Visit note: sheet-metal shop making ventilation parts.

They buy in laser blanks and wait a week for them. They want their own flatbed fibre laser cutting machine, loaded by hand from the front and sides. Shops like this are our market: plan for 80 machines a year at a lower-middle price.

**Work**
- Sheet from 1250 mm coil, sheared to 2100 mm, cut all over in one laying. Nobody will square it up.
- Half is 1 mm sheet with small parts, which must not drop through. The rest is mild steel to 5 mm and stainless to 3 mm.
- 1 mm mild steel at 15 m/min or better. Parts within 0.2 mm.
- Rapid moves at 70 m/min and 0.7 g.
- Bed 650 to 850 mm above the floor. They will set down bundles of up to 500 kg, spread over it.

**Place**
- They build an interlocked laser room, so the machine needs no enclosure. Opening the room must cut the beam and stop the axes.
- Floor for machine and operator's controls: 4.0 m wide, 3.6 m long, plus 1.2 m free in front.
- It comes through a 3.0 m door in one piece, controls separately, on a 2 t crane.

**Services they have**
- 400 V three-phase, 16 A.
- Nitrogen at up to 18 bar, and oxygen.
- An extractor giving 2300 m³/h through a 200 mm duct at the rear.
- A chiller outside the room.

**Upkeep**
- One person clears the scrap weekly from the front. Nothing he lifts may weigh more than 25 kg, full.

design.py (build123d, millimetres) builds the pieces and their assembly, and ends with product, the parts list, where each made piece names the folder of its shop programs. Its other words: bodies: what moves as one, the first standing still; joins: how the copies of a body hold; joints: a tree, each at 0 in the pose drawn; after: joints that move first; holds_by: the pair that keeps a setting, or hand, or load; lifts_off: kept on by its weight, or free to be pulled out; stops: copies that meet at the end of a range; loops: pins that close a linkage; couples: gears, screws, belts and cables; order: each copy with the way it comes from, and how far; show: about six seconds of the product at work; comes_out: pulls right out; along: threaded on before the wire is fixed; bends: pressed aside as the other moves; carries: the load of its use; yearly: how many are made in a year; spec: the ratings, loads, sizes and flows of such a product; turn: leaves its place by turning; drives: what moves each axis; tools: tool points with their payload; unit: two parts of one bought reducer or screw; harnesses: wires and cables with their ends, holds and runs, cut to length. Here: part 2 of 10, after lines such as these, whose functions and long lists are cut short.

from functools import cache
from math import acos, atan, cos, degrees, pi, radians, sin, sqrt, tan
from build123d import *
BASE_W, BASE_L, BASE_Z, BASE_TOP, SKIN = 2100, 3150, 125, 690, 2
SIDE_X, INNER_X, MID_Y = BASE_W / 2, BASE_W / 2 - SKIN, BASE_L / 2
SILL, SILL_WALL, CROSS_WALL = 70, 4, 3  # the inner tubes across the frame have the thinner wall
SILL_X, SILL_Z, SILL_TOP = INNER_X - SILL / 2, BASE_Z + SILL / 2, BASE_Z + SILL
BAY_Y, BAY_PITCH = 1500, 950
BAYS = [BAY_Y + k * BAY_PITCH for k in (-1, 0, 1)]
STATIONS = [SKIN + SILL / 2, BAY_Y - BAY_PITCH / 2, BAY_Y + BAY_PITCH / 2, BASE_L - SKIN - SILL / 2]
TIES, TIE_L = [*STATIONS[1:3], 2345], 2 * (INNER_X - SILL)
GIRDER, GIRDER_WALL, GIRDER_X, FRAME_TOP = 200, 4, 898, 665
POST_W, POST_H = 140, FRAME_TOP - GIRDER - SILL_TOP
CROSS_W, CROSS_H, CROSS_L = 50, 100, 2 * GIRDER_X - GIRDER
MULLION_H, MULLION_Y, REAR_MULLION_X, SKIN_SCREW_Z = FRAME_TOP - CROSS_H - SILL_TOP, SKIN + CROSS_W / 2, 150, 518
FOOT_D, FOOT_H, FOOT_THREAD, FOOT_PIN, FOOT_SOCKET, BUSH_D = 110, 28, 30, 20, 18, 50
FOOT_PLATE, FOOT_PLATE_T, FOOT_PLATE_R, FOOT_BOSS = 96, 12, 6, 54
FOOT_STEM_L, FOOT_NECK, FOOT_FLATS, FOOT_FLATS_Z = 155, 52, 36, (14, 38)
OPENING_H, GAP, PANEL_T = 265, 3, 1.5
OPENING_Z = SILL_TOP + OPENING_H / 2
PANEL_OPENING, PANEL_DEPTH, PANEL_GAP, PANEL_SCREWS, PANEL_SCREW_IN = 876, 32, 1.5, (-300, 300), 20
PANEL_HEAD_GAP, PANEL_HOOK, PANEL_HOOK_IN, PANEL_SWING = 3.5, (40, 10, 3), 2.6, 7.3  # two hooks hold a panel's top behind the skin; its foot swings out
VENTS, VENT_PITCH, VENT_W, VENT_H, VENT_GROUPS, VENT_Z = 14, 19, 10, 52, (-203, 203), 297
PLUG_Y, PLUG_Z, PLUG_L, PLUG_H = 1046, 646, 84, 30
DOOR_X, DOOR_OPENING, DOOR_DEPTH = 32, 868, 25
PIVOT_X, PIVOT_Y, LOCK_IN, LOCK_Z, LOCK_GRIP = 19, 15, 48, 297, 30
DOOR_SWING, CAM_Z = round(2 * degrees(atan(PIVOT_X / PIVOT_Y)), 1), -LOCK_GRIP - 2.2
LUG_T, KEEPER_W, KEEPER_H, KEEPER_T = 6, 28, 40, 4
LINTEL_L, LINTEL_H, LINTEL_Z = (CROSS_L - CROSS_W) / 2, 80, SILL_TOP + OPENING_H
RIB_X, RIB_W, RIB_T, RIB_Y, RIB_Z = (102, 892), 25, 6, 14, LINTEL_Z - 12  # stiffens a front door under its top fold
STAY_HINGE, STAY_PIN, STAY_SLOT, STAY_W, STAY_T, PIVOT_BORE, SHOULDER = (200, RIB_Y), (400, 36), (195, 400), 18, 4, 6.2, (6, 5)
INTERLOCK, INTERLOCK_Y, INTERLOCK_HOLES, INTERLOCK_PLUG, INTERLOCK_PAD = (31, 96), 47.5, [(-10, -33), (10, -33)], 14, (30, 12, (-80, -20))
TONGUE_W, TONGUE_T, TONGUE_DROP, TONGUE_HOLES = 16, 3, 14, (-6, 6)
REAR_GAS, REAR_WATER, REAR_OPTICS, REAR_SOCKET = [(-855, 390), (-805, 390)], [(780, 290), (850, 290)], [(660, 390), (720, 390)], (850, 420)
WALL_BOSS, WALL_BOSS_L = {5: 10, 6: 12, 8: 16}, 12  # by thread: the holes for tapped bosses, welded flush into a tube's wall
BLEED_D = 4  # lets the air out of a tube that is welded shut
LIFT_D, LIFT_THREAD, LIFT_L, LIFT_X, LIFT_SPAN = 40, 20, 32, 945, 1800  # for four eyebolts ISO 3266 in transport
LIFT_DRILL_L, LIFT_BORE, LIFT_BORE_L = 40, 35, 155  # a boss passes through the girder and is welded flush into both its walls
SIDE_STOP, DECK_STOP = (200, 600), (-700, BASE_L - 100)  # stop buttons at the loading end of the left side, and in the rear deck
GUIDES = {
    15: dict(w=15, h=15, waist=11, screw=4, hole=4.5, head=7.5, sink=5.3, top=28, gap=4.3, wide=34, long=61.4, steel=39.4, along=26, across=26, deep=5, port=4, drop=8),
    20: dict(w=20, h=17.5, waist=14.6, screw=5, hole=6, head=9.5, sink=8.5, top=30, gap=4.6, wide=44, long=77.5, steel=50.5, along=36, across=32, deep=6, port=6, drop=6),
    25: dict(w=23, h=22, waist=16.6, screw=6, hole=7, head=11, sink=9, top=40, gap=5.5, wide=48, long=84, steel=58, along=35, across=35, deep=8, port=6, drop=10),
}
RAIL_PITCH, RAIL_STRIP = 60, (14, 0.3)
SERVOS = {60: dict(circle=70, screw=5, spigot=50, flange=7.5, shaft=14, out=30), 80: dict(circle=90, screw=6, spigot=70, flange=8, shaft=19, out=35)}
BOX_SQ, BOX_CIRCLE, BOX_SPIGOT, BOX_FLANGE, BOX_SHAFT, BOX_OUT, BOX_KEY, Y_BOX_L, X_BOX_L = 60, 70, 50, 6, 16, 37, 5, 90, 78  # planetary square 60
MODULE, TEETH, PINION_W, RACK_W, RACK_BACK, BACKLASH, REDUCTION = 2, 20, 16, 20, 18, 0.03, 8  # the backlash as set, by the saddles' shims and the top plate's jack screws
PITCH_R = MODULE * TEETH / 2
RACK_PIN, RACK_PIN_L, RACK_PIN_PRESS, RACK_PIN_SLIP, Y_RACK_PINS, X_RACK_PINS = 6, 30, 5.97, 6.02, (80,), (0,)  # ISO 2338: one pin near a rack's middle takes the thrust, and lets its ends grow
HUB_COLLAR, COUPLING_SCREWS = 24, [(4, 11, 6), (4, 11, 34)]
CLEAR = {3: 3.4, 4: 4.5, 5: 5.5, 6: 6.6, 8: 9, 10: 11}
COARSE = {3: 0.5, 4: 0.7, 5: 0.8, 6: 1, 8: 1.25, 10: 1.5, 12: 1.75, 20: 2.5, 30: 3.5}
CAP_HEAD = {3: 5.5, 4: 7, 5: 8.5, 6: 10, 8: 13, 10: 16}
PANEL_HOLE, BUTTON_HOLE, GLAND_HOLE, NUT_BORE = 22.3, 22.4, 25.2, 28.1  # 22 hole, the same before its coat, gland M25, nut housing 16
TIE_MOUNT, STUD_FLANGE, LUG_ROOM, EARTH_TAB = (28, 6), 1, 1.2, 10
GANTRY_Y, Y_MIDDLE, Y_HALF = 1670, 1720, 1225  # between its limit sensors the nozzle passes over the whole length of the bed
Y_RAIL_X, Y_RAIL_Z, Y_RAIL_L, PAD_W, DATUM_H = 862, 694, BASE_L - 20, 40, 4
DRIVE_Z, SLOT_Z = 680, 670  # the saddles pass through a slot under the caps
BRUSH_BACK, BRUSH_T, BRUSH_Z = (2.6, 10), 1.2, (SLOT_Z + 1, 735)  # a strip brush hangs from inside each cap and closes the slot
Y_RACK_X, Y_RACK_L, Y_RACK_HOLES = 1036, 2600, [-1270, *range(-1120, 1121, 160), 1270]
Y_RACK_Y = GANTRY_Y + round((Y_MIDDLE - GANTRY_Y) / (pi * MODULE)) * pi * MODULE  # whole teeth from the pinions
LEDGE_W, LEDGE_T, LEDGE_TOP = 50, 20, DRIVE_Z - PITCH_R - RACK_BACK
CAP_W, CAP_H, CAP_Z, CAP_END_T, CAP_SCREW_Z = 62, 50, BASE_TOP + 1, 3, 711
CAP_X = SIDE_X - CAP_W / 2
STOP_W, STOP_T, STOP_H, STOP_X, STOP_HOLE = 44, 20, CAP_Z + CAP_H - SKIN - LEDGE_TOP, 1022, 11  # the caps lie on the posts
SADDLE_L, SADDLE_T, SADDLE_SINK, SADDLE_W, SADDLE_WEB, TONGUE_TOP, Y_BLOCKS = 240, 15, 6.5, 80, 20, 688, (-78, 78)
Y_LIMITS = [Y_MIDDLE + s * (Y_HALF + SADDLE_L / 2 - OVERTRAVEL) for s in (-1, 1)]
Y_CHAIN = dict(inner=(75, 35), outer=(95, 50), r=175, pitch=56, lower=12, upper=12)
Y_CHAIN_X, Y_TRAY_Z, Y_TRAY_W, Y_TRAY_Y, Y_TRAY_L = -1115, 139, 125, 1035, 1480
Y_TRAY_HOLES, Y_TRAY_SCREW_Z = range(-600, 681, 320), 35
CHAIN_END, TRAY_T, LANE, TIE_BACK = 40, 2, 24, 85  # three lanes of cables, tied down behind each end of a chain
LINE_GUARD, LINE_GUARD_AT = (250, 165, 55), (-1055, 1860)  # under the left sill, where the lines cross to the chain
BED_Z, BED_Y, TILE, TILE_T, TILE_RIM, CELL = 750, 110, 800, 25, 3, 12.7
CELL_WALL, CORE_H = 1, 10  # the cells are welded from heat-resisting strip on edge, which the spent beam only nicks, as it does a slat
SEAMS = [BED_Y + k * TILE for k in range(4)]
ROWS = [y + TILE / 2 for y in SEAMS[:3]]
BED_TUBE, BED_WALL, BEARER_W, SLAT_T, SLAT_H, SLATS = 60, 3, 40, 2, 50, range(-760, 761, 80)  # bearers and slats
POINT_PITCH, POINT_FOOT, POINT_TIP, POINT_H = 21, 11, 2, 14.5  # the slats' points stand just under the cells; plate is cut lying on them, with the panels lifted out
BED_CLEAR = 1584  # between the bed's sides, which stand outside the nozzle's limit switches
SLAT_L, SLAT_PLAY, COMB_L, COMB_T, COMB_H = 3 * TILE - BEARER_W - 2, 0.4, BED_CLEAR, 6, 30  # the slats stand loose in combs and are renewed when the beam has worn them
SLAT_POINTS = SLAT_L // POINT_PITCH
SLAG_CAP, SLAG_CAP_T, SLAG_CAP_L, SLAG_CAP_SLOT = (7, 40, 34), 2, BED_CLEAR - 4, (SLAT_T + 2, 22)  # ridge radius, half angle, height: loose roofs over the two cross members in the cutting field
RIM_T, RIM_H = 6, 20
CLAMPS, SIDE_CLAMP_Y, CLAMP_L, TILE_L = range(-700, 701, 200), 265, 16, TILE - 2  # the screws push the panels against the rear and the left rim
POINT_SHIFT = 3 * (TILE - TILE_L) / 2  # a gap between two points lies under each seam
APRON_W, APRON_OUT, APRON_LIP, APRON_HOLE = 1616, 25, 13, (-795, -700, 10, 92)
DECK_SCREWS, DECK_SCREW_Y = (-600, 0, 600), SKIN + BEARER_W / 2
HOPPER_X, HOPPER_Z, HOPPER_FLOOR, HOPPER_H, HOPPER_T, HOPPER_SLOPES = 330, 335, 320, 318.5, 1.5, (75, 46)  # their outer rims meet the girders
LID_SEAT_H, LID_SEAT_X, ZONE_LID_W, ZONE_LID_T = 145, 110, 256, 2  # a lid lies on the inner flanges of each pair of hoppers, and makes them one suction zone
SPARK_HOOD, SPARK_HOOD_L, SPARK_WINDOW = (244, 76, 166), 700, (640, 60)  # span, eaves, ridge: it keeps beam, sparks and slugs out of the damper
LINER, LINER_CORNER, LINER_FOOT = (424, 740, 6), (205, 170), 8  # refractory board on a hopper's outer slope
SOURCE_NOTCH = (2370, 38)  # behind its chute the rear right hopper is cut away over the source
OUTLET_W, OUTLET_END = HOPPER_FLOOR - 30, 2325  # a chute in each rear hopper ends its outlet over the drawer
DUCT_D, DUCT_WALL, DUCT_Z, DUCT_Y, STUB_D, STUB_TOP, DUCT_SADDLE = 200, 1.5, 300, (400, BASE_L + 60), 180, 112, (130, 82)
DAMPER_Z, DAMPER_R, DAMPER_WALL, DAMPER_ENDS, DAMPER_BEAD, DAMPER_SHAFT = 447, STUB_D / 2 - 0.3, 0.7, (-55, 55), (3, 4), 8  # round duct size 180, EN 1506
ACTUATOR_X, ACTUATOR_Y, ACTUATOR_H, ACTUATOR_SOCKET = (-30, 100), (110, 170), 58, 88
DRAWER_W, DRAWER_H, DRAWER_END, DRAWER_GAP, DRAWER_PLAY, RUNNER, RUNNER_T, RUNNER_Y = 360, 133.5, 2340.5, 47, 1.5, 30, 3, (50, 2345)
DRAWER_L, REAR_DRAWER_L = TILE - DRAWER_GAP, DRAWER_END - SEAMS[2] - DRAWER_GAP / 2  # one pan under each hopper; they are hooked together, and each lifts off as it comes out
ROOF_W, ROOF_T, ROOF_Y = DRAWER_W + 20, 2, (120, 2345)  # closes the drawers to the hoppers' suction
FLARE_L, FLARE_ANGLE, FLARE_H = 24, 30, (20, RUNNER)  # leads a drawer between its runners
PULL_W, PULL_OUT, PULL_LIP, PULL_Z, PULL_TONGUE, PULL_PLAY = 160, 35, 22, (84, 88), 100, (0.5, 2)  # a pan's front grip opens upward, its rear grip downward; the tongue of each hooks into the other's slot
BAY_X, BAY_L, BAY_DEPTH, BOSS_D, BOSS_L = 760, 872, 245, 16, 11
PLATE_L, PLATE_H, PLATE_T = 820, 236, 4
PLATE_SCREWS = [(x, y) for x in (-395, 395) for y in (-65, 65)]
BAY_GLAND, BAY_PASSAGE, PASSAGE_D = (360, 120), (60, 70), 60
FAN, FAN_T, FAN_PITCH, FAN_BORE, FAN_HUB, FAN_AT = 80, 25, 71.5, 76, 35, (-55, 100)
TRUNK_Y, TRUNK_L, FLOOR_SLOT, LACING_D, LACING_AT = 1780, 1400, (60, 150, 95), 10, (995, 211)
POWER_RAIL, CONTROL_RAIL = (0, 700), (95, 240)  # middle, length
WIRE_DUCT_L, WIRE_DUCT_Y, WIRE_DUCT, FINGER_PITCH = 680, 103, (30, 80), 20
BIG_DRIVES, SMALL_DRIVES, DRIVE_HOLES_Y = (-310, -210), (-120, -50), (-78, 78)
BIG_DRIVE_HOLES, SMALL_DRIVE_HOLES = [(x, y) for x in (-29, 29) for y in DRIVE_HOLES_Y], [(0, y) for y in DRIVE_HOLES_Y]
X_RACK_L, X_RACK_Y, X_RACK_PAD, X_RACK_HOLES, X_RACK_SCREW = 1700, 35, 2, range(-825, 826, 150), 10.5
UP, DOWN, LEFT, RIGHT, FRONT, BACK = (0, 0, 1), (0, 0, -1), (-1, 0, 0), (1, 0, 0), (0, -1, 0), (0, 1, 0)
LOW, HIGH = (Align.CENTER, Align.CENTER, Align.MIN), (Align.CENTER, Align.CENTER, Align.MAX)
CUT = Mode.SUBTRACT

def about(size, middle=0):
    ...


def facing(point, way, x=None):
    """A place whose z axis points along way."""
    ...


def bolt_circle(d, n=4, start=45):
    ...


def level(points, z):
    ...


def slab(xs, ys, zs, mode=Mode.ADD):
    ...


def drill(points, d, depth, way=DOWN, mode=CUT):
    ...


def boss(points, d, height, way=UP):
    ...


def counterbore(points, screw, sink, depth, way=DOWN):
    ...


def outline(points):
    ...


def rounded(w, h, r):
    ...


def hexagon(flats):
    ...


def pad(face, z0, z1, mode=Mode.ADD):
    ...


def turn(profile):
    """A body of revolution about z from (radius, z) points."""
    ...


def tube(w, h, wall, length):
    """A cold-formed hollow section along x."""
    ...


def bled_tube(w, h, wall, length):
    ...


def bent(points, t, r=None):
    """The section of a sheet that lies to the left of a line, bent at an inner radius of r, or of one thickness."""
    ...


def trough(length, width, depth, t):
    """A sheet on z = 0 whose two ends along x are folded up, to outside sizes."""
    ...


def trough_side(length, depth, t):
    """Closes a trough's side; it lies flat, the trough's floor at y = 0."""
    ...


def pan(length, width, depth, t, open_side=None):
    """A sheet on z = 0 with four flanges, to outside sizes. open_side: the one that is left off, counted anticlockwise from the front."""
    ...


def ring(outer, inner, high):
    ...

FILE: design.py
def make_tie_saddle():
    """A steel bridge for lines that hang; they run along x."""
    wide, high = TIE_MOUNT
    with BuildPart() as part:
        Box(wide, 12, 2, align=LOW)
        Box(12, 12, high, align=LOW)
        slab(about(8), about(12), (0, high - 2), CUT)
    return part.part


def make_earth_stud():
    with BuildPart() as part:
        turn([(0, 0), (3.75, 0), (3.75, STUD_FLANGE), (3, STUD_FLANGE), (3, 11.5), (2.5, 12), (0, 12)])
    return part.part


def make_earth_tab():
    with BuildPart() as part:
        Cylinder(3.75, STUD_FLANGE, align=LOW)
        Box(6.3, 0.8, EARTH_TAB, align=LOW)  # flat tab 6.3, IEC 61210
    return part.part


def make_room_socket():
    with BuildPart() as part:
        pad(hexagon(20), 0, 4)
        turn([(0, -16), (5, -16), (5, -12), (8, -12), (8, 0), (7.5, 0), (7.5, 13), (6, 13), (6, 5), (4, 5), (4, 12), (0, 12)])  # M12 x 1, A-coded
        drill(level(bolt_circle(5.5, 7) + [(0, 0)], 12), 0.8, 6)
    return part.part


def rail_holes(length):
    count = int((length - 16) // RAIL_PITCH) + 1
    return [(k - (count - 1) / 2) * RAIL_PITCH for k in range(count)]


def block_holes(size):
    return [(a, c) for a in about(GUIDES[size]["along"]) for c in about(GUIDES[size]["across"])]


def oil_port(size):
    return GUIDES[size]["long"] / 2, 0, GUIDES[size]["top"] - GUIDES[size]["drop"]


def rail_section(size, play=0):
    g = GUIDES[size]
    w, n, h = g["w"] / 2 + play, g["waist"] / 2 + play, g["h"]
    half = [(w, 0), (w, 0.45 * h), (n, 0.58 * h), (n, 0.68 * h), (w, 0.8 * h), (w, 0.95 * h + play), (w - 0.05 * h, h + play)]
    return Plane.YZ * outline(half + [(-y, z) for y, z in half[::-1]])


def guide_rail(size, length, covered=True):
    g = GUIDES[size]
    with BuildPart() as part:
        extrude(rail_section(size), length / 2, both=True)
        if covered:
            add(rail_strip(size, length), mode=CUT)
        with Locations(*[(x, 0, g["h"]) for x in rail_holes(length)]):
            CounterBoreHole(g["hole"] / 2, g["head"] / 2, g["sink"], g["h"])
    return part.part


def rail_strip(size, length):
    top = GUIDES[size]["h"]
    with BuildPart() as part:
        slab(about(length), about(RAIL_STRIP[0]), (top - RAIL_STRIP[1], top))
    return part.part


def guide_block(size):
    g = GUIDES[size]
    with BuildPart() as part:
        slab(about(g["steel"]), about(g["wide"]), (g["gap"], g["top"]))
        slab(about(g["long"]), about(g["wide"] - 1), (g["gap"], g["top"] - 1))  # end caps with their wipers
        extrude(rail_section(size, 0.05), g["long"], both=True, mode=CUT)
        drill(level(block_holes(size), g["top"]), g["screw"], g["deep"])
        drill([oil_port(size)], g["port"], 6, LEFT)
    return part.part


def servo_case(size, length):
    s = SERVOS[size]
    with BuildPart() as part:
        Box(size, size, length - 20, align=HIGH)
        chamfer(part.edges().filter_by(Axis.Z), 0.06 * size)
        drill(level(bolt_circle(s["circle"]), -s["flange"]), 2 * CLEAR[s["screw"]], length)
        drill(level(bolt_circle(s["circle"]), 0), CLEAR[s["screw"]], length)
        boss([(0, 0, -length)], size - 4, 20)  # encoder cover
        boss([(0, 0, 0)], s["spigot"], 3)
        for z in (-0.4 * length, 30 - length):  # power and encoder sockets
            slab(about(0.3 * size), (size / 2, 0.65 * size), about(14, z))
        drill([(0, 0, 3)], s["shaft"] + 0.1, 0.8 * length)
    return part.part


def servo_shaft(size, length):
    s = SERVOS[size]
    with BuildPart() as part:
        turn([(0, -0.75 * length), (s["shaft"] / 2, -0.75 * length), (s["shaft"] / 2, s["out"] - 0.5), (s["shaft"] / 2 - 0.5, s["out"]), (0, s["out"])])
    return part.part


def hub_screw(motor, length):
    """Where the head of the clamp hub's screw bears."""
    return 5, SERVOS[motor]["shaft"] / 2 + 4, 12 - length


def clamp_screw_holes(seats):
    for x, y, z in seats:
        drill([(x, y, z)], CAP_HEAD[4] + 1, 40, RIGHT)
        drill([(x, y, z)], CLEAR[4], x, LEFT)
        drill([(0, y, z)], 4, 10, LEFT)


def gearbox_case(motor, length):
    s = SERVOS[motor]
    with BuildPart() as part:
        pad(rounded(BOX_SQ, BOX_SQ, 4), -BOX_FLANGE, 0)
        boss([(0, 0, 0)], BOX_SQ - 1, length, DOWN)
        pad(rounded(motor, motor, 4), -length, 22 - length)
        boss([(0, 0, 0)], BOX_SPIGOT, 7)
        drill(level(bolt_circle(BOX_CIRCLE), 0), CLEAR[5], BOX_FLANGE)
        drill([(0, 0, -length)], s["spigot"], 5, UP)
        drill([(0, 0, -length)], s["shaft"] + 12.1, length - 30, UP)
        drill([(0, 0, -length)], s["shaft"] + HUB_COLLAR + 2, 19, UP)
        drill([hub_screw(motor, length)], 8, motor, RIGHT)
        drill([(0, 0, 7)], BOX_SHAFT + 0.1, length)
        drill(level(bolt_circle(s["circle"]), -length), s["screw"], 14, UP)
    return part.part


@cache
def gearbox_shaft():
    with BuildPart() as part:
        turn([(0, -30), (BOX_SHAFT / 2, -30), (BOX_SHAFT / 2, BOX_OUT - 0.5), (BOX_SHAFT / 2 - 0.5, BOX_OUT), (0, BOX_OUT)])
        slab(about(BOX_KEY), (0, BOX_SHAFT / 2 + 2), (BOX_OUT - PINION_W, BOX_OUT - 1))
    return part.part


def gearbox_hub(motor, length):
    s = SERVOS[motor]
    with BuildPart() as part:
        boss([(0, 0, 6 - length)], s["shaft"] + 12, length - 36.5)
        boss([(0, 0, 6 - length)], s["shaft"] + HUB_COLLAR, 12)
        drill([(0, 0, -length)], s["shaft"], s["out"] + 1, UP)
        slab(about(1), (0, motor), (-length, s["out"] + 1 - length), CUT)
        clamp_screw_holes([hub_screw(motor, length)])
    return part.part


@cache
def make_pinion():
    base, tip, root = PITCH_R * cos(radians(20)), PITCH_R + MODULE, PITCH_R - 1.25 * MODULE
    involute = lambda r: tan(acos(base / r)) - acos(base / r)
    half = lambda r: (pi * MODULE / 2 - BACKLASH) / (2 * PITCH_R) + involute(PITCH_R) - involute(max(r, base))
    spot = lambda r, a: (r * cos(a), r * sin(a))
    with BuildPart() as part:
        with BuildSketch():
            with BuildLine():
                for k in range(TEETH):
                    a, step = 2 * pi * k / TEETH, 2 * pi / TEETH
                    for side in (-1, 1):
                        Line(spot(root, a + side * half(root)), spot(base, a + side * half(base)))
                        Spline(*[spot(r, a + side * half(r)) for r in (base, (base + PITCH_R) / 2, PITCH_R, PITCH_R + MODULE / 2, tip)])
                    ThreePointArc(spot(tip, a - half(tip)), spot(tip, a), spot(tip, a + half(tip)))
                    ThreePointArc(spot(root, a + half(root)), spot(root, a + step / 2), spot(root, a + step - half(root)))
            make_face()
            Circle(BOX_SHAFT / 2 - 0.01, mode=CUT)  # keyed hub 16, shrunk on
        extrude(amount=PINION_W)
        slab(about(BOX_KEY), (0, BOX_SHAFT / 2 + 2.3), (0, PINION_W), CUT)
    return part.part


def rack_bar(length):
    """Along x, the pitch line on z = 0, a gap in the middle."""
    pitch, slope = pi * MODULE, tan(radians(20))
    count = int((length / 2 - pitch / 2) // pitch)
    gap = [(side * (pitch / 4 + z * slope), z) for side, z in ((1, MODULE), (1, -1.25 * MODULE), (-1, -1.25 * MODULE), (-1, MODULE))]
    teeth = [(k * pitch + x, z) for k in range(count, -count - 1, -1) for x, z in gap]
    extrude(Plane.XZ * outline([(-length / 2, MODULE), (-length / 2, -RACK_BACK), (length / 2, -RACK_BACK), (length / 2, MODULE), *teeth]), RACK_W / 2, both=True)


def make_y_rack():
    with BuildPart() as part:
        rack_bar(Y_RACK_L)
        drill([(x, 0, -RACK_BACK) for x in Y_RACK_HOLES], 6, 12, UP)
        drill([(x, 0, -RACK_BACK) for x in Y_RACK_PINS], RACK_PIN_SLIP, 12, UP)
    return part.part


def make_x_rack():
    with BuildPart() as part:
        rack_bar(X_RACK_L)
        counterbore([(x, RACK_W / 2, -X_RACK_SCREW) for x in X_RACK_HOLES], 5, 6, RACK_W, FRONT)
        drill([(x, RACK_W / 2, -X_RACK_SCREW) for x in X_RACK_PINS], RACK_PIN_SLIP, RACK_W, FRONT)
    return part.part


def chain_holes(chain):
    return [(-CHAIN_END / 2, y) for y in about((chain["inner"][0] + chain["outer"][0]) / 2)]


def tie_slots(at):
    """Leaves a bridge for the cable tie of each lane; the cables run along x."""
    with Locations(at):
        with GridLocations(1, LANE, 1, 4):
            Box(16, 10, 30, mode=CUT)


def drag_chain(inner, outer, r, pitch, lower, upper):
    """The fixed end lies on z = 0 at x = 0; the lower run goes to +x and bends up."""
    run, mid, links = lower * pitch, outer[1] / 2 + r, int(pi * r / pitch)
    with BuildPart() as part:
        for (wide, high), mode in ((outer, Mode.ADD), (inner, CUT)):
            slab((-CHAIN_END, run), about(wide), about(high, mid - r), mode)
            slab((run - upper * pitch - CHAIN_END, run), about(wide), about(high, mid + r), mode)
            revolve(Plane.YZ.offset(run) * Pos(0, mid + r) * Face.make_rect(wide, high), Axis((run, 0, mid), BACK), 180, mode=mode)
        joints = [Pos(run - k * pitch, 0, mid) * Rot(0, turned, 0) for turned, n in ((0, upper), (180, lower)) for k in range(1, n + 1)]
        joints += [Pos(run, 0, mid) * Rot(0, 180 * (k + 0.5) / links, 0) for k in range(links)]
        with Locations(*[at * Pos(0, 0, r) for at in joints]):  # gaps between the links' lids
            Box(6, inner[0], outer[1] + 4, mode=CUT)
        with Locations(*[at * Pos(0, y, r) * Rot(90, 0, 0) for at in joints for y in about(outer[0])]):  # the links' pins
            Cylinder(0.22 * outer[1], 1.6, mode=CUT)
        slab((-CHAIN_END, 0), about(inner[0]), (outer[1] / 2, outer[1]), CUT)
        drill(level(chain_holes({"inner": inner, "outer": outer}), 0), CLEAR[6], 2 * mid, UP)
    return part.part


# Base frame

def sill(side):
    """side: 1 for the right one, whose x points to the rear, -1 for the left one."""
    tube(SILL, SILL, SILL_WALL, BASE_L - 2 * SKIN)
    drill([(side * (y - MID_Y), 0, SILL / 2) for y in STATIONS], BUSH_D, SILL)
    drill([(side * (y - MID_Y + s), SILL_X - SIDE_X + PANEL_SCREW_IN, SILL / 2) for y in BAYS for s in PANEL_SCREWS], CLEAR[5], SILL)


def make_side_sill():
    with BuildPart() as part:
        sill(1)
    return part.part


def make_chain_sill():
    with BuildPart() as part:
        sill(-1)
        drill([(MID_Y - Y_TRAY_Y - s, -SILL / 2, Y_TRAY_Z + Y_TRAY_SCREW_Z - SILL_Z) for s in Y_TRAY_HOLES], WALL_BOSS[6], SILL_WALL, BACK)
    return part.part


def make_floor_tie():
    return bled_tube(SILL, SILL, CROSS_WALL, TIE_L)


def make_end_sill():
    with BuildPart() as part:
        tube(SILL, SILL, SILL_WALL, TIE_L)
        drill([(0, 0, SILL / 2)], BUSH_D, SILL)
        drill([(x, PIVOT_Y - STATIONS[0], SILL / 2) for x in about(2 * (DOOR_X + PIVOT_X))], WALL_BOSS[5], SILL_WALL)
    return part.part


def make_foot_bush():
    with BuildPart() as part:
        Cylinder(BUSH_D / 2 - 0.1, SILL, align=LOW)
        Hole(FOOT_THREAD / 2)
    return part.part


def make_post():
    with BuildPart() as part:
        tube(SILL, POST_W, SILL_WALL, POST_H)
    return part.part


def make_mullion():
    with BuildPart() as part:
        tube(CROSS_W, CROSS_W, SILL_WALL, MULLION_H)
        drill([(SKIN_SCREW_Z - SILL_TOP - MULLION_H / 2, -CROSS_W / 2, 0)], WALL_BOSS[8], SILL_WALL, BACK)
    return part.part


def make_lintel():
    with BuildPart() as part:
        tube(CROSS_W, LINTEL_H, CROSS_WALL, LINTEL_L)
        drill([(x, PIVOT_Y - MULLION_Y, -LINTEL_H / 2) for x in about(LINTEL_L + CROSS_W - 2 * (DOOR_X + PIVOT_X))], WALL_BOSS[5], CROSS_WALL, UP)  # for a right or a left door
    return part.part


def make_girder():
    with BuildPart() as part:
        tube(GIRDER, GIRDER, GIRDER_WALL, BASE_L - 2 * SKIN)
        drill([(x, GIRDER_X - LIFT_X, GIRDER / 2) for x in about(LIFT_SPAN)], LIFT_D, GIRDER)
        drill([(0, -GIRDER / 2, 0)], BLEED_D, GIRDER_WALL, BACK)
    return part.part


def make_lifting_boss():
    with BuildPart() as part:
        boss([(0, 0, 0)], LIFT_D - 0.2, GIRDER, UP)
        drill([(0, 0, GIRDER)], LIFT_THREAD, LIFT_L)
        drill([(0, 0, GIRDER)], LIFT_THREAD - COARSE[LIFT_THREAD], LIFT_DRILL_L)
        drill([(0, 0, 0)], LIFT_BORE, LIFT_BORE_L, UP)
    return part.part


def wall_boss(d):
    return ring(WALL_BOSS[d] - 0.2, d, WALL_BOSS_L)


def make_small_boss():
    return wall_boss(5)


def make_tray_boss():
    return wall_boss(6)


def make_skin_boss():
    return wall_boss(8)


def make_cross_member():
    return bled_tube(CROSS_W, CROSS_H, CROSS_WALL, CROSS_L)


def make_rail_pad():
    with BuildPart() as part:
        Box(Y_RAIL_L + 10, PAD_W, Y_RAIL_Z - FRAME_TOP, align=HIGH)
        slab(about(Y_RAIL_L + 10), (GUIDES[25]["w"] / 2, PAD_W / 2), (0, DATUM_H))  # the rail's datum edge
        drill([(x, 0, 0) for x in rail_holes(Y_RAIL_L)], 6, 16)  # rail bed 25
    return part.part


def make_rack_ledge():
    with BuildPart() as part:
        Box(LEDGE_W, BASE_L - 2 * SKIN, LEDGE_T, align=HIGH)
        for holes, d in ((Y_RACK_HOLES, CLEAR[6]), (Y_RACK_PINS, RACK_PIN_PRESS)):
            drill([(Y_RACK_X - INNER_X + LEDGE_W / 2, Y_RACK_Y - MID_Y + y, 0) for y in holes], d, LEDGE_T)
        drill([(STOP_X - INNER_X + LEDGE_W / 2, y - MID_Y, 0) for y in Y_LIMITS], 12, LEDGE_T)
    return part.part


def make_stop_post():
    """Carries a side cap, and takes a shock absorber's blow."""
    with BuildPart() as part:
        Box(STOP_W, STOP_T, STOP_H, align=LOW)
        drill([(-STOP_HOLE, -STOP_T / 2, CAP_SCREW_Z - LEDGE_TOP)], 8, STOP_T, BACK)
    return part.part


def make_foot_disc():
    r = FOOT_D / 2
    with BuildPart() as part:
        turn([(0, 0), (r, 0), (r, 14), (28, 22), (24, FOOT_H), (FOOT_PIN / 2, FOOT_H), (FOOT_PIN / 2, FOOT_H - FOOT_SOCKET), (0, FOOT_H - FOOT_SOCKET)])
        fillet(part.edges().filter_by(GeomType.CIRCLE).group_by(SortBy.RADIUS)[-1], 4)
    return part.part


def make_foot_plate():
    with BuildPart() as part:
        pad(rounded(FOOT_PLATE, FOOT_PLATE, FOOT_PLATE_R), 0, FOOT_PLATE_T)
        boss([(0, 0, 0)], FOOT_BOSS, FOOT_H)
        drill([(0, 0, FOOT_H)], FOOT_PIN, FOOT_SOCKET)
    return part.part


def make_foot_stem():
    r, pin = FOOT_THREAD / 2, FOOT_PIN / 2 + 0.02
    with BuildPart() as part:
        turn([(0, -15), (pin - 1, -15), (pin, -14), (pin, 0), (20, 0), (20, FOOT_NECK - 4), (r, FOOT_NECK), (r, FOOT_STEM_L - 2), (r - 2, FOOT_STEM_L), (2.3, FOOT_STEM_L), (0, FOOT_STEM_L - 4)])
        for side in (-1, 1):  # spanner flats
            slab(about(40), (side * FOOT_FLATS / 2, side * FOOT_FLATS), FOOT_FLATS_Z, CUT)
    return part.part


# Skins, caps, panels and doors

def side_skin(side):
    """Lies flat, x along the bed, y up from the floor; z = 0 is its inside. side: 1 for the right one, -1 for the left one."""
    slab(about(BASE_L - 2 * SKIN), (BASE_Z, SLOT_Z), (0, SKIN))
    for y in BAYS:
        slab(about(PANEL_OPENING, side * (y - MID_Y)), about(OPENING_H, OPENING_Z), (0, SKIN), CUT)


def make_right_skin():
    with BuildPart() as part:
        side_skin(1)
        pad(Pos(PLUG_Y - MID_Y, PLUG_Z) * rounded(PLUG_L - 8, PLUG_H - 8, PLUG_H), 0, SKIN, CUT)  # to look at the rack's seat
    return part.part


def make_left_skin():
    with BuildPart() as part:
        side_skin(-1)
        drill([(MID_Y - Y_TRAY_Y - s, Y_TRAY_Z + Y_TRAY_SCREW_Z, SKIN) for s in Y_TRAY_HOLES], 8, SKIN)
        drill([(MID_Y - SIDE_STOP[0], SIDE_STOP[1], SKIN)], BUTTON_HOLE, SKIN)  # 22 hole
    return part.part


def make_front_skin():
    with BuildPart() as part:
        slab(about(BASE_W), (BASE_Z, BASE_TOP), (0, SKIN))
        for side in (-1, 1):
            slab((side * DOOR_X, side * (DOOR_X + DOOR_OPENING)), about(OPENING_H, OPENING_Z), (0, SKIN), CUT)
        drill([(0, SKIN_SCREW_Z, SKIN)], CLEAR[8], SKIN)
    return part.part


def make_rear_skin():
    with BuildPart() as part:
        slab(about(BASE_W), (BASE_Z, BASE_TOP), (0, SKIN))
        drill([(0, DUCT_Z, SKIN)], DUCT_D + 1, SKIN)
        for ports, d in ((REAR_GAS + REAR_OPTICS, 20.5), (REAR_WATER, 30.5), ([REAR_SOCKET], 16.3)):
            drill([(-x, z, SKIN) for x, z in ports], d, SKIN)
    return part.part


def make_sight_plug():
    with BuildPart() as part:
        pad(rounded(PLUG_L - 8.4, PLUG_H - 8.4, PLUG_H), -SKIN, 0)
        pad(rounded(PLUG_L, PLUG_H, PLUG_H), 0, 1.5)
        pad(rounded(PLUG_L - 14, PLUG_H - 14, PLUG_H), -0.5, 1.5, CUT)
    return part.part


def make_slot_brush():
    (thick, high), (tips, top), long = BRUSH_BACK, BRUSH_Z, BASE_L - 2 * CAP_END_T - 2
    with BuildPart() as part:
        slab(about(thick), about(long), (top - high, top))
        slab(about(BRUSH_T), about(long), (tips, top))
        slab(about(BRUSH_T), about(SADDLE_L + 2, GANTRY_Y - MID_Y), (tips, TONGUE_TOP + 0.5), CUT)  # here the tips of the bristles trail on the tongue
    return part.part


def make_side_cap():
    """A length of cold-rolled channel along x, on its back."""
    with BuildPart() as part:
        with BuildSketch(Plane.YZ):
            Rectangle(CAP_W, CAP_H, align=(Align.CENTER, Align.MIN))
            with Locations((0, SKIN)):
                Rectangle(CAP_W - 2 * SKIN, CAP_H, align=(Align.CENTER, Align.MIN), mode=CUT)
        extrude(amount=BASE_L / 2, both=True)
    return part.part


def make_cap_end():
    with BuildPart() as part:
        slab(about(CAP_W - 2 * SKIN), about(CAP_END_T), (0, CAP_H - SKIN))
        drill([(STOP_X - STOP_HOLE - CAP_X, -CAP_END_T, CAP_SCREW_Z - CAP_Z)], CLEAR[8], 2 * CAP_END_T, BACK)
    return part.part


def make_spatter_strip():
    with BuildPart() as part:
        Box(PANEL_T, BASE_L, 38, align=LOW)
    return part.part


def make_side_panel():
    """Its face lies on z = 0 and looks to -z; y is up."""
    high = OPENING_H - PANEL_HEAD_GAP
    with BuildPart() as part:
        pan(PANEL_OPENING - 2 * PANEL_GAP, high, PANEL_DEPTH, PANEL_T)
        with BuildSketch():
            with Locations(*[(x, VENT_Z - SILL_TOP - high / 2) for x in VENT_GROUPS]):
                with GridLocations(VENT_PITCH, 1, VENTS, 1):
                    RectangleRounded(VENT_W, VENT_H, 2)
        extrude(amount=PANEL_T, mode=CUT)
        drill([(x, -high / 2, PANEL_SCREW_IN) for x in PANEL_SCREWS], 6.4, PANEL_T, BACK)
    return part.part


def make_panel_hook():
    with BuildPart() as part:
        Box(*PANEL_HOOK, align=(Align.CENTER, Align.MIN, Align.MIN))
    return part.part


def make_filter_mat():
    with BuildPart() as part:
        Box(VENTS * VENT_PITCH + 30, VENT_H + 40, 10, align=LOW)
    return part.part


def door(opening, high, lock_z):
    """Its face lies on z = 0 and looks to -z; y is up, the pivots are at +x."""
    with BuildPart() as part:
        pan(opening - 2 * GAP, high - 2 * GAP, DOOR_DEPTH, PANEL_T)
        drill([(opening / 2 - PIVOT_X, -high / 2, PIVOT_Y)], PIVOT_BORE, high, BACK)
        with BuildSketch():
            with Locations((LOCK_IN - opening / 2, lock_z)):
                Circle(9.6)
                Rectangle(20, 16.2, mode=Mode.INTERSECT)
        extrude(amount=PANEL_T, mode=CUT)
    return part.part


def make_right_door():
    return door(DOOR_OPENING, OPENING_H, LOCK_Z - OPENING_Z)


def make_left_door():
    with BuildPart() as part:
        mirror(make_right_door(), Plane.YZ)
    return part.part


TONGUE_X = INNER_X - POST_W - INTERLOCK_PAD[1] - INTERLOCK[0] / 2


def make_door_rib():
    with BuildPart() as part:
        slab(RIB_X, about(RIB_W), (0, RIB_T))
        drill([(STAY_HINGE[0], 0, RIB_T)], 5, RIB_T)
        drill([(TONGUE_X, y, RIB_T) for y in TONGUE_HOLES], 4, RIB_T)
    return part.part


def make_door_stay():
    """Swings on the door at the origin; its slot's far end stops the door."""
    with BuildPart() as part:
        with BuildSketch():
            with Locations((STAY_SLOT[1] / 2, 0)):
                SlotCenterToCenter(STAY_SLOT[1], STAY_W)
            with Locations((sum(STAY_SLOT) / 2, 0)):
                SlotCenterToCenter(STAY_SLOT[1] - STAY_SLOT[0], PIVOT_BORE, mode=CUT)
            Circle(PIVOT_BORE / 2, mode=CUT)
        extrude(amount=STAY_T)
    return part.part


def stay_swing():
    """How far a front door opens until its stay is drawn out."""
    arm, reach = [Vector(at) - (DOOR_X + PIVOT_X, PIVOT_Y) for at in (STAY_HINGE, STAY_PIN)]
    span = STAY_SLOT[1] + (PIVOT_BORE - SHOULDER[0]) / 2
    return round(degrees(acos((arm.length ** 2 + reach.length ** 2 - span ** 2) / (2 * arm.length * reach.length))) - arm.get_angle(reach), 2)


def make_stay_boss():
    return ring(BOSS_D, 5, LINTEL_Z - RIB_Z)

def make_interlock_pad():
    wide, thick, ends = INTERLOCK_PAD
    with BuildPart() as part:
        slab(about(wide), ends, (-thick, 0))
        drill(level(INTERLOCK_HOLES, 0), 4, thick)
    return part.part


def make_interlock_switch():
    """Its back lies on z = 0; the body hangs along -y from the head, which takes the tongue from either side."""
    wide, long = INTERLOCK
    with BuildPart() as part:
        pad(Pos(0, -long / 2) * rounded(wide, long, 2), 0, wide)
        with Locations((0, -2 * TONGUE_DROP, wide / 2)):
            Box(wide, 1, wide, mode=CUT)
            Box(wide - 2, 1, wide - 2)
        slab(about(wide), about(TONGUE_T + 2, -TONGUE_DROP), about(TONGUE_W + 3, wide / 2), CUT)
        drill(level(INTERLOCK_HOLES, wide), 4.3, wide)
        boss([(0, -long, wide / 2)], 12, INTERLOCK_PLUG, FRONT)  # M12 x 1, A-coded
    return part.part


def make_interlock_tongue():
    with BuildPart() as part:
        pad(Pos(0, 14) * rounded(TONGUE_W, 52, 2) - Pos(0, 31) * rounded(8, 10, 1), -TONGUE_T, 0)
        drill([(0, y, 0) for y in TONGUE_HOLES], 4.3, TONGUE_T)
    return part.part


def make_pivot_lug():
    with BuildPart() as part:
        slab(about(30), (SKIN - PIVOT_Y, 12), (0, LUG_T))
        drill([(0, 0, LUG_T)], 5, LUG_T)
    return part.part


def make_keeper():
    with BuildPart() as part:
        Box(KEEPER_W, KEEPER_T, KEEPER_H)
    return part.part


def make_lock_barrel():
    with BuildPart() as part:
        Cylinder(9.5, LOCK_GRIP, align=HIGH)
        Box(19, 16, 2 * LOCK_GRIP, mode=Mode.INTERSECT)
        turn([(0, 0), (13, 0), (13, 2), (11, 4), (0, 4)])
        drill([(0, 0, 4)], 13.1, LOCK_GRIP + 4)
    return part.part


def make_lock_plug():
    with BuildPart() as part:
        boss([(0, 0, 4)], 13, LOCK_GRIP + 4.2, DOWN)
        slab(about(6), about(6), (CAM_Z + 0.1, 0))
        slab(about(2.3), about(7.8), (-12, 4), CUT)  # keyway
        drill([(0, 0, CAM_Z)], 4, 10, UP)
    return part.part


def make_lock_cam():
    with BuildPart() as part:
        pad(Pos(16, 0) * rounded(48, 16, 4), CAM_Z, CAM_Z + 2)
        slab(about(6.05), about(6.05), (CAM_Z, 0), CUT)
    return part.part


def make_y_tray():
    with BuildPart() as part:
        extrude(Plane.XZ * bent([(-Y_TRAY_W, 40), (-Y_TRAY_W, -TRAY_T), (0, -TRAY_T), (0, 50)], TRAY_T), Y_TRAY_L / 2, both=True)
        drill([(0, y, Y_TRAY_SCREW_Z) for y in Y_TRAY_HOLES], CLEAR[6], TRAY_T, LEFT)
        drill([(Y_CHAIN_X + SIDE_X + x, GANTRY_Y - Y_TRAY_Y - y, 0) for y, x in chain_holes(Y_CHAIN)], CLEAR[6], TRAY_T)
        tie_slots(Pos(Y_CHAIN_X + SIDE_X, GANTRY_Y - Y_TRAY_Y + TIE_BACK) * Rot(0, 0, 90))
    return part.part


def make_line_guard():
    with BuildPart() as part:
        pan(*LINE_GUARD, TRAY_T, open_side=1)
        drill([(PANEL_SCREW_IN - SIDE_X - LINE_GUARD_AT[0], BAY_Y + PANEL_SCREWS[1] - LINE_GUARD_AT[1], 0)], 20, TRAY_T, UP)  # for a panel's screw and its key
    return part.part


# Bed, hoppers and extraction

def mitred_tube(length):
    with BuildPart() as part:
        tube(BEARER_W, BED_TUBE, BED_WALL, length)
        x, y = length / 2, BEARER_W / 2
        pad(outline([(-x, -y), (x, -y), (x - BEARER_W, y), (BEARER_W - x, y)]), *about(BED_TUBE), Mode.INTERSECT)
    return part.part


def make_bed_side():
    with BuildPart() as part:
        add(mitred_tube(BASE_L - 2 * SKIN))
        drill([(0, BEARER_W / 4, -BED_TUBE / 2)], BLEED_D, BED_WALL, UP)
    return part.part


def make_bed_front():
    return mitred_tube(BED_CLEAR + 2 * BEARER_W)


def make_bed_end():
    with BuildPart() as part:
        add(make_bed_front())
        drill([(x, 0, BED_TUBE / 2) for x in DECK_SCREWS], WALL_BOSS[5], BED_WALL)
    return part.part


def make_cross_bearer():
    return bled_tube(BEARER_W, BED_TUBE, BED_WALL, BED_CLEAR)


def make_slat_comb():
    with BuildPart() as part:
        Box(COMB_L, COMB_T, COMB_H, align=LOW)
        for x in SLATS:
            slab(about(SLAT_T + SLAT_PLAY, x), about(COMB_T), (BED_TUBE - SLAT_H, COMB_H), CUT)
    return part.part


def make_slat():
    """The panels' rims lie between its points, on z = 0."""
    with BuildPart() as part:
        with BuildSketch(Plane.YZ):
            Rectangle(SLAT_L, SLAT_H, align=(Align.CENTER, Align.MAX))
            with Locations((POINT_SHIFT, 0)), GridLocations(POINT_PITCH, 0, SLAT_POINTS, 1):
                Polygon((-POINT_FOOT / 2, 0), (POINT_FOOT / 2, 0), (POINT_TIP / 2, POINT_H), (-POINT_TIP / 2, POINT_H), align=None)
        extrude(amount=SLAT_T / 2, both=True)
    return part.part


def make_slag_cap():
    """Its ridge lies on a comb whose top is z = 0; the slats pass through its slots and keep it there."""
    (r, angle, high), (wide, deep) = SLAG_CAP, SLAG_CAP_SLOT
    apex = r / sin(radians(angle)) - sqrt(r ** 2 - (COMB_T / 2) ** 2)
    eaves, foot = [Vector((apex + z) * tan(radians(angle)), -z) for z in (high, deep)]
    out = Vector(cos(radians(angle)), sin(radians(angle))) * 2 * SLAG_CAP_T
    half = [(p.X, p.Y) for p in (foot - out, foot + out, foot + out + (0, high))]
    with BuildPart() as part:
        extrude(Plane.YZ * bent([(-eaves.X, -high), (0, apex), (eaves.X, -high)], SLAG_CAP_T, r), SLAG_CAP_L / 2, both=True)
        for x in SLATS:
            extrude(Plane.YZ.offset(x) * outline(half + [(-y, z) for y, z in half[::-1]]), wide / 2, both=True, mode=CUT)
    return part.part


def make_side_rim():
    with BuildPart() as part:
        Box(RIM_T, 3 * TILE + 2 * RIM_T, RIM_H, align=LOW)
        drill([(-RIM_T / 2, SIDE_CLAMP_Y - ROWS[1], RIM_H / 2)], 6, RIM_T, RIGHT)
    return part.part


def make_end_rim():
    with BuildPart() as part:
        Box(2 * TILE, RIM_T, RIM_H, align=LOW)
        drill([(x, -RIM_T / 2, RIM_H / 2) for x in CLAMPS], 6, RIM_T, BACK)
    return part.part


def make_apron():
    with BuildPart() as part:
        extrude(Plane.YZ * bent([(BED_Y - RIM_T - 0.5, SKIN), (-APRON_OUT, SKIN), (-APRON_OUT, SKIN - APRON_LIP)], SKIN), APRON_W / 2, both=True)
        slab(APRON_HOLE[:2], APRON_HOLE[2:], (0, SKIN), CUT)
    return part.part


def make_rear_deck():
    with BuildPart() as part:
        slab(about(APRON_W), (SEAMS[-1] + RIM_T + 0.5 - BASE_L, -SKIN), (0, SKIN))
        drill([(x, -DECK_SCREW_Y, SKIN) for x in DECK_SCREWS], CLEAR[5], SKIN)
        drill([(DECK_STOP[0], DECK_STOP[1] - BASE_L, SKIN)], BUTTON_HOLE, SKIN)  # 22 hole
    return part.part


def make_honeycomb():
    half, rise = TILE_L / 2 - TILE_RIM, CELL * cos(pi / 6)
    corners = bolt_circle((CELL - CELL_WALL) / cos(pi / 6), 6, 30)
    count = int(half / rise) + 1
    middles = [((i + j % 2 / 2) * CELL, j * rise) for i in range(-count, count) for j in range(-count, count)]
    cells = [Wire.make_polygon([(x + u, y + v) for u, v in corners]) for x, y in middles if abs(x) + CELL / 2 < half and abs(y) + 0.58 * CELL < half]
    with BuildPart() as part:
        extrude(Face(Wire.make_rect(2 * half, 2 * half), cells), CORE_H, dir=UP, clean=False)
    return part.part


def make_honeycomb_rim():
    with BuildPart() as part:
        Box(TILE_L, TILE_L, TILE_T, align=LOW)
        Box(TILE_L - 2 * TILE_RIM, TILE_L - 2 * TILE_RIM, TILE_T, align=LOW, mode=CUT)
    return part.part


HOPPER_L = TILE - CROSS_W - 2 * HOPPER_T
HOPPER_RIMS = [HOPPER_FLOOR / 2 + high / tan(radians(slope)) for high, slope in zip((LID_SEAT_H, HOPPER_H), HOPPER_SLOPES)]
HOPPER_LINE = [(LID_SEAT_X - HOPPER_X, LID_SEAT_H), (-HOPPER_RIMS[0], LID_SEAT_H), (-HOPPER_FLOOR / 2, 0), (HOPPER_FLOOR / 2, 0), (HOPPER_RIMS[1], HOPPER_H)]
DAMPER_SOCKETS = [((ACTUATOR_SOCKET, y + 10 * way[1], 0), way) for y, way in zip(ACTUATOR_Y, (FRONT, BACK))]
OUTLET_L, CHUTE = HOPPER_L - 50, Vector(0, ROWS[2] + HOPPER_L / 2 - OUTLET_END, LID_SEAT_H - 3 * HOPPER_T)


def make_hopper():
    with BuildPart() as part:
        extrude(Plane.XZ * bent(HOPPER_LINE, HOPPER_T), HOPPER_L / 2, both=True)
        pad(rounded(OUTLET_W, OUTLET_L, 10), 0, HOPPER_T, CUT)
    return part.part


def make_hopper_end():
    """Reaches the machine's middle, where it meets its twin and closes the zone."""
    with BuildPart() as part:
        pad(outline([*HOPPER_LINE[1:], (-HOPPER_X, HOPPER_H), (-HOPPER_X, LID_SEAT_H)]), *about(HOPPER_T))
    return part.part


def make_source_hopper():
    with BuildPart() as part:
        add(make_hopper())
        with BuildSketch() as notch:  # its edges stand square to the sheet
            (x0, a0), (x1, a1) = [(side * (HOPPER_FLOOR / 2 + SOURCE_NOTCH[1] / tan(radians(slope))), radians(side * slope)) for side, slope in zip((-1, 1), HOPPER_SLOPES)]
            across = lambda x, a, s: (x - s * sin(a), SOURCE_NOTCH[1] + s * cos(a))
            Polygon((x0, -5), (x1, -5), across(x1, a1, -5), across(x1, a1, 5), across(x0, a0, 5), across(x0, a0, -5), align=None)
        extrude(Plane.XZ.offset(ROWS[2] - SOURCE_NOTCH[0]) * notch.sketch, HOPPER_L, dir=BACK, mode=CUT)
    return part.part


def make_source_hopper_end():
    with BuildPart() as part:
        add(make_hopper_end())
        slab(about(TILE), (0, SOURCE_NOTCH[1]), about(HOPPER_T), CUT)
    return part.part


def make_hopper_liner():
    """Lies flat, x up the slope; its lower corners clear a chute."""
    (up, long, thick), (rise, cut) = LINER, LINER_CORNER
    half = [(0, cut - long / 2), (rise, -long / 2), (up, -long / 2)]
    with BuildPart() as part:
        pad(outline(half + [(x, -y) for x, y in half[::-1]]), 0, thick)
    return part.part


def make_zone_lid():
    with BuildPart() as part:
        pad(rounded(ZONE_LID_W, HOPPER_L - 4, 5), 0, ZONE_LID_T)
        drill([(0, 0, 0)], STUB_D + 2, ZONE_LID_T, UP)
    return part.part


def make_spark_hood():
    span, eaves, ridge = SPARK_HOOD
    with BuildPart() as part:
        extrude(Plane.XZ * bent([(span / 2, 0), (span / 2, eaves), (0, ridge), (-span / 2, eaves), (-span / 2, 0)], PANEL_T), SPARK_HOOD_L / 2, both=True)
        slab(about(span), about(SPARK_WINDOW[0]), (0, SPARK_WINDOW[1]), CUT)
    return part.part


def make_damper_case():
    """Its bead stands on the duct's stub, and its lip seal grips inside; the actuator sits on the blade's shaft, along y."""
    inner, bead, seat = DAMPER_R - DAMPER_WALL, DAMPER_R + DAMPER_BEAD[0], DUCT_Z + STUB_TOP - DAMPER_Z
    with BuildPart() as part:
        turn([(inner, DAMPER_ENDS[0]), (DAMPER_R, DAMPER_ENDS[0]), (DAMPER_R, seat), (bead, seat), (bead, seat + DAMPER_BEAD[1]), (DAMPER_R, seat + DAMPER_BEAD[1]), (DAMPER_R, DAMPER_ENDS[1]), (inner, DAMPER_ENDS[1])])
        boss([(0, inner - 0.5, 0)], 24, ACTUATOR_Y[0] - inner + 1, BACK)
        boss([(0, 0.5 - inner, 0)], 16, 6, FRONT)
        slab(ACTUATOR_X, ACTUATOR_Y, about(ACTUATOR_H))
        for at, way in DAMPER_SOCKETS:
            boss([at], 12, 10, -Vector(way))
        drill([(0, -STUB_D, 0)], DAMPER_SHAFT + 0.1, STUB_D + ACTUATOR_Y[1] - 9, BACK)
    return part.part


def make_damper_blade():
    with BuildPart() as part:
        Cylinder(DAMPER_R - DAMPER_WALL - 0.7, 1.5)
        boss([(0, -DAMPER_R - 4, 0)], DAMPER_SHAFT, DAMPER_R + ACTUATOR_Y[1] - 6, BACK)
    return part.part


def make_hopper_chute():
    """Lies flat; y runs up its slope from the hopper's floor."""
    foot = [HOPPER_FLOOR / 2 - HOPPER_T * tan(radians(slope / 2)) for slope in HOPPER_SLOPES]
    head = [x + CHUTE.Z / tan(radians(slope)) for x, slope in zip(foot, HOPPER_SLOPES)]
    with BuildPart() as part:
        pad(outline([(-foot[0], 0), (foot[1], 0), (head[1], CHUTE.length), (-head[0], CHUTE.length)]), *about(HOPPER_T))
        fillet(part.edges().filter_by(Axis.Z).group_by(Axis.Y)[0], 2 * HOPPER_T)
    return part.part


def make_drawer_roof():
    with BuildPart() as part:
        slab(about(ROOF_W), ROOF_Y, (-ROOF_T, 0))
        for y in ROWS:
            front, rear = y - OUTLET_L / 2, min(y + OUTLET_L / 2, OUTLET_END)
            pad(Pos(0, (front + rear) / 2) * rounded(OUTLET_W, rear - front, 10), -ROOF_T, 0, CUT)
    return part.part


def make_fume_duct():
    with BuildPart() as part:
        add(ring(DUCT_D, DUCT_D - 2 * DUCT_WALL, DUCT_Y[1] - DUCT_Y[0]))
        drill([(0, 0, y - DUCT_Y[0]) for y in ROWS], STUB_D, DUCT_D, RIGHT)
    return part.part


def make_duct_stub():
    """Rolled from sheet; its inner edge is coped to sit on the duct, whose axis is y."""
    with BuildPart() as bore:
        Cylinder(STUB_D / 2, STUB_TOP, align=LOW, rotation=(0, 0, -90))
        drill([(0, -DUCT_D, 0)], DUCT_D, 2 * DUCT_D, BACK)
    with BuildPart() as part:
        thicken(bore.faces().filter_by(GeomType.CYLINDER).filter_by(lambda face: face.is_circular_convex), DUCT_WALL)
    return part.part


def make_duct_cap():
    with BuildPart() as part:
        Cylinder(DUCT_D / 2, DUCT_WALL, align=HIGH)
    return part.part


def make_duct_saddle():
    with BuildPart() as part:
        slab(about(DUCT_SADDLE[0]), (SILL_TOP - DUCT_Z, -DUCT_SADDLE[1]), about(KEEPER_T))
        Cylinder(DUCT_D / 2, KEEPER_T, mode=CUT)
    return part.part


def make_runner():
    with BuildPart() as part:
        section = outline([(0, 0), (RUNNER, 0), (RUNNER, RUNNER_T), (RUNNER_T, RUNNER_T), (RUNNER_T, RUNNER), (0, RUNNER)])
        extrude(Plane.XZ * section, (RUNNER_Y[1] - RUNNER_Y[0]) / 2, both=True)
    return part.part


def make_runner_flare():
    """Stands on the sill; x runs forward from the runner's end."""
    with BuildPart() as part:
        extrude(Plane.XZ * outline([(0, 0), (FLARE_L, 0), (FLARE_L, FLARE_H[0]), (0, FLARE_H[1])]), RUNNER_T / 2, both=True)
    return part.part


def make_drawer():
    with BuildPart() as part:
        pan(DRAWER_W, DRAWER_L, DRAWER_H, PANEL_T)
    return part.part


def make_rear_drawer():
    with BuildPart() as part:
        pan(DRAWER_W, REAR_DRAWER_L, DRAWER_H, PANEL_T)
    return part.part


def make_drawer_pull():
    with BuildPart() as part:
        extrude(Plane.YZ * bent([(0, -PULL_LIP), (0, 0), (-PULL_OUT, 0), (-PULL_OUT, -PULL_LIP)], SKIN), PULL_W / 2, both=True)
        for x in about((PULL_W + PULL_TONGUE) / 2):
            slab(about((PULL_W - PULL_TONGUE) / 2, x), (-PULL_OUT, 3 * SKIN - PULL_OUT), (-PULL_LIP, 0), CUT)
        slab(about(PULL_TONGUE + 2 * PULL_PLAY[0]), about(SKIN + 2 * PULL_PLAY[1], PULL_OUT - DRAWER_GAP - SKIN / 2), (-SKIN, 0), CUT)
    return part.part


def absorber(drawer_length):
    with BuildPart() as part:
        Box(DRAWER_W - 8, drawer_length - 8, 10, align=LOW)
    return part.part


# Bays and what they hold

def rail_screws(rail):
    return [(rail[0] + s, 0) for s in about(rail[1] - 20)]


FAN_SEAT, FAN_HOLES = facing((SKIN - BAY_L / 2, *FAN_AT), RIGHT, UP), [(x, y) for x in about(FAN_PITCH) for y in about(FAN_PITCH)]
WIRE_DUCT_SCREWS = [(x, y) for x in about(WIRE_DUCT_L - 60) for y in about(2 * WIRE_DUCT_Y)]
DRIVE_SCREWS = [(at + x, y) for places, holes in ((BIG_DRIVES, BIG_DRIVE_HOLES), (SMALL_DRIVES, SMALL_DRIVE_HOLES)) for at in places for x, y in holes]


def make_bay_box():
    with BuildPart() as part:
        trough(BAY_L, POST_H - 2 * SKIN, BAY_DEPTH, SKIN)
        drill([(-BAY_L / 2, *BAY_PASSAGE)], PASSAGE_D, BAY_L, RIGHT)  # cables from bay to bay
        with BuildSketch(Plane(FAN_SEAT)):
            for y in range(-30, 31, 10):  # grille
                with Locations((0, y)):
                    SlotOverall(round(FAN_BORE * sin(acos(2 * y / FAN_BORE))), 6)
            with Locations(*FAN_HOLES):
                Circle(CLEAR[4] / 2)
        extrude(amount=-SKIN, mode=CUT)
    return part.part


def make_bay_roof():
    with BuildPart() as part:
        trough_side(BAY_L, BAY_DEPTH, SKIN)
    return part.part


def make_bay_floor():
    with BuildPart() as part:
        trough_side(BAY_L, BAY_DEPTH, SKIN)
        drill([(*BAY_GLAND, SKIN / 2)], GLAND_HOLE, SKIN)
    return part.part


def make_drive_bay_floor():
    with BuildPart() as part:
        mirror(make_bay_floor(), Plane.YZ)
        pad(Pos(TRUNK_Y - BAY_Y, FLOOR_SLOT[2]) * rounded(*FLOOR_SLOT[:2], 20), -SKIN, SKIN, CUT)
    return part.part


def make_lacing_bar():
    with BuildPart() as part:
        Cylinder(LACING_D / 2, BAY_L - 2 * SKIN)
    return part.part


def make_cable_trunk():
    with BuildPart() as part:
        tube(SILL, SILL, SILL_WALL, TRUNK_L)
    return part.part


def make_trunk_bush():
    inside = SILL - 2 * SILL_WALL
    with BuildPart() as part:
        pad(rounded(SILL, SILL, 2 * SILL_WALL), 0, 3)
        pad(rounded(inside, inside, SILL_WALL), -12, 0)
        pad(rounded(inside - 3, inside - 3, SILL_WALL), -12, 3, CUT)
    return part.part


def make_plate_boss():
    return ring(BOSS_D, 6, BOSS_L)


def bay_plate(taps, d):
    with BuildPart() as part:
        pad(rounded(PLATE_L, PLATE_H, 5), -PLATE_T, 0)
        drill(level(PLATE_SCREWS, 0), CLEAR[6], PLATE_T)
        drill(level(taps, 0), d, PLATE_T)
    return part.part


def make_power_plate():
    return bay_plate(rail_screws(POWER_RAIL) + WIRE_DUCT_SCREWS, 4)
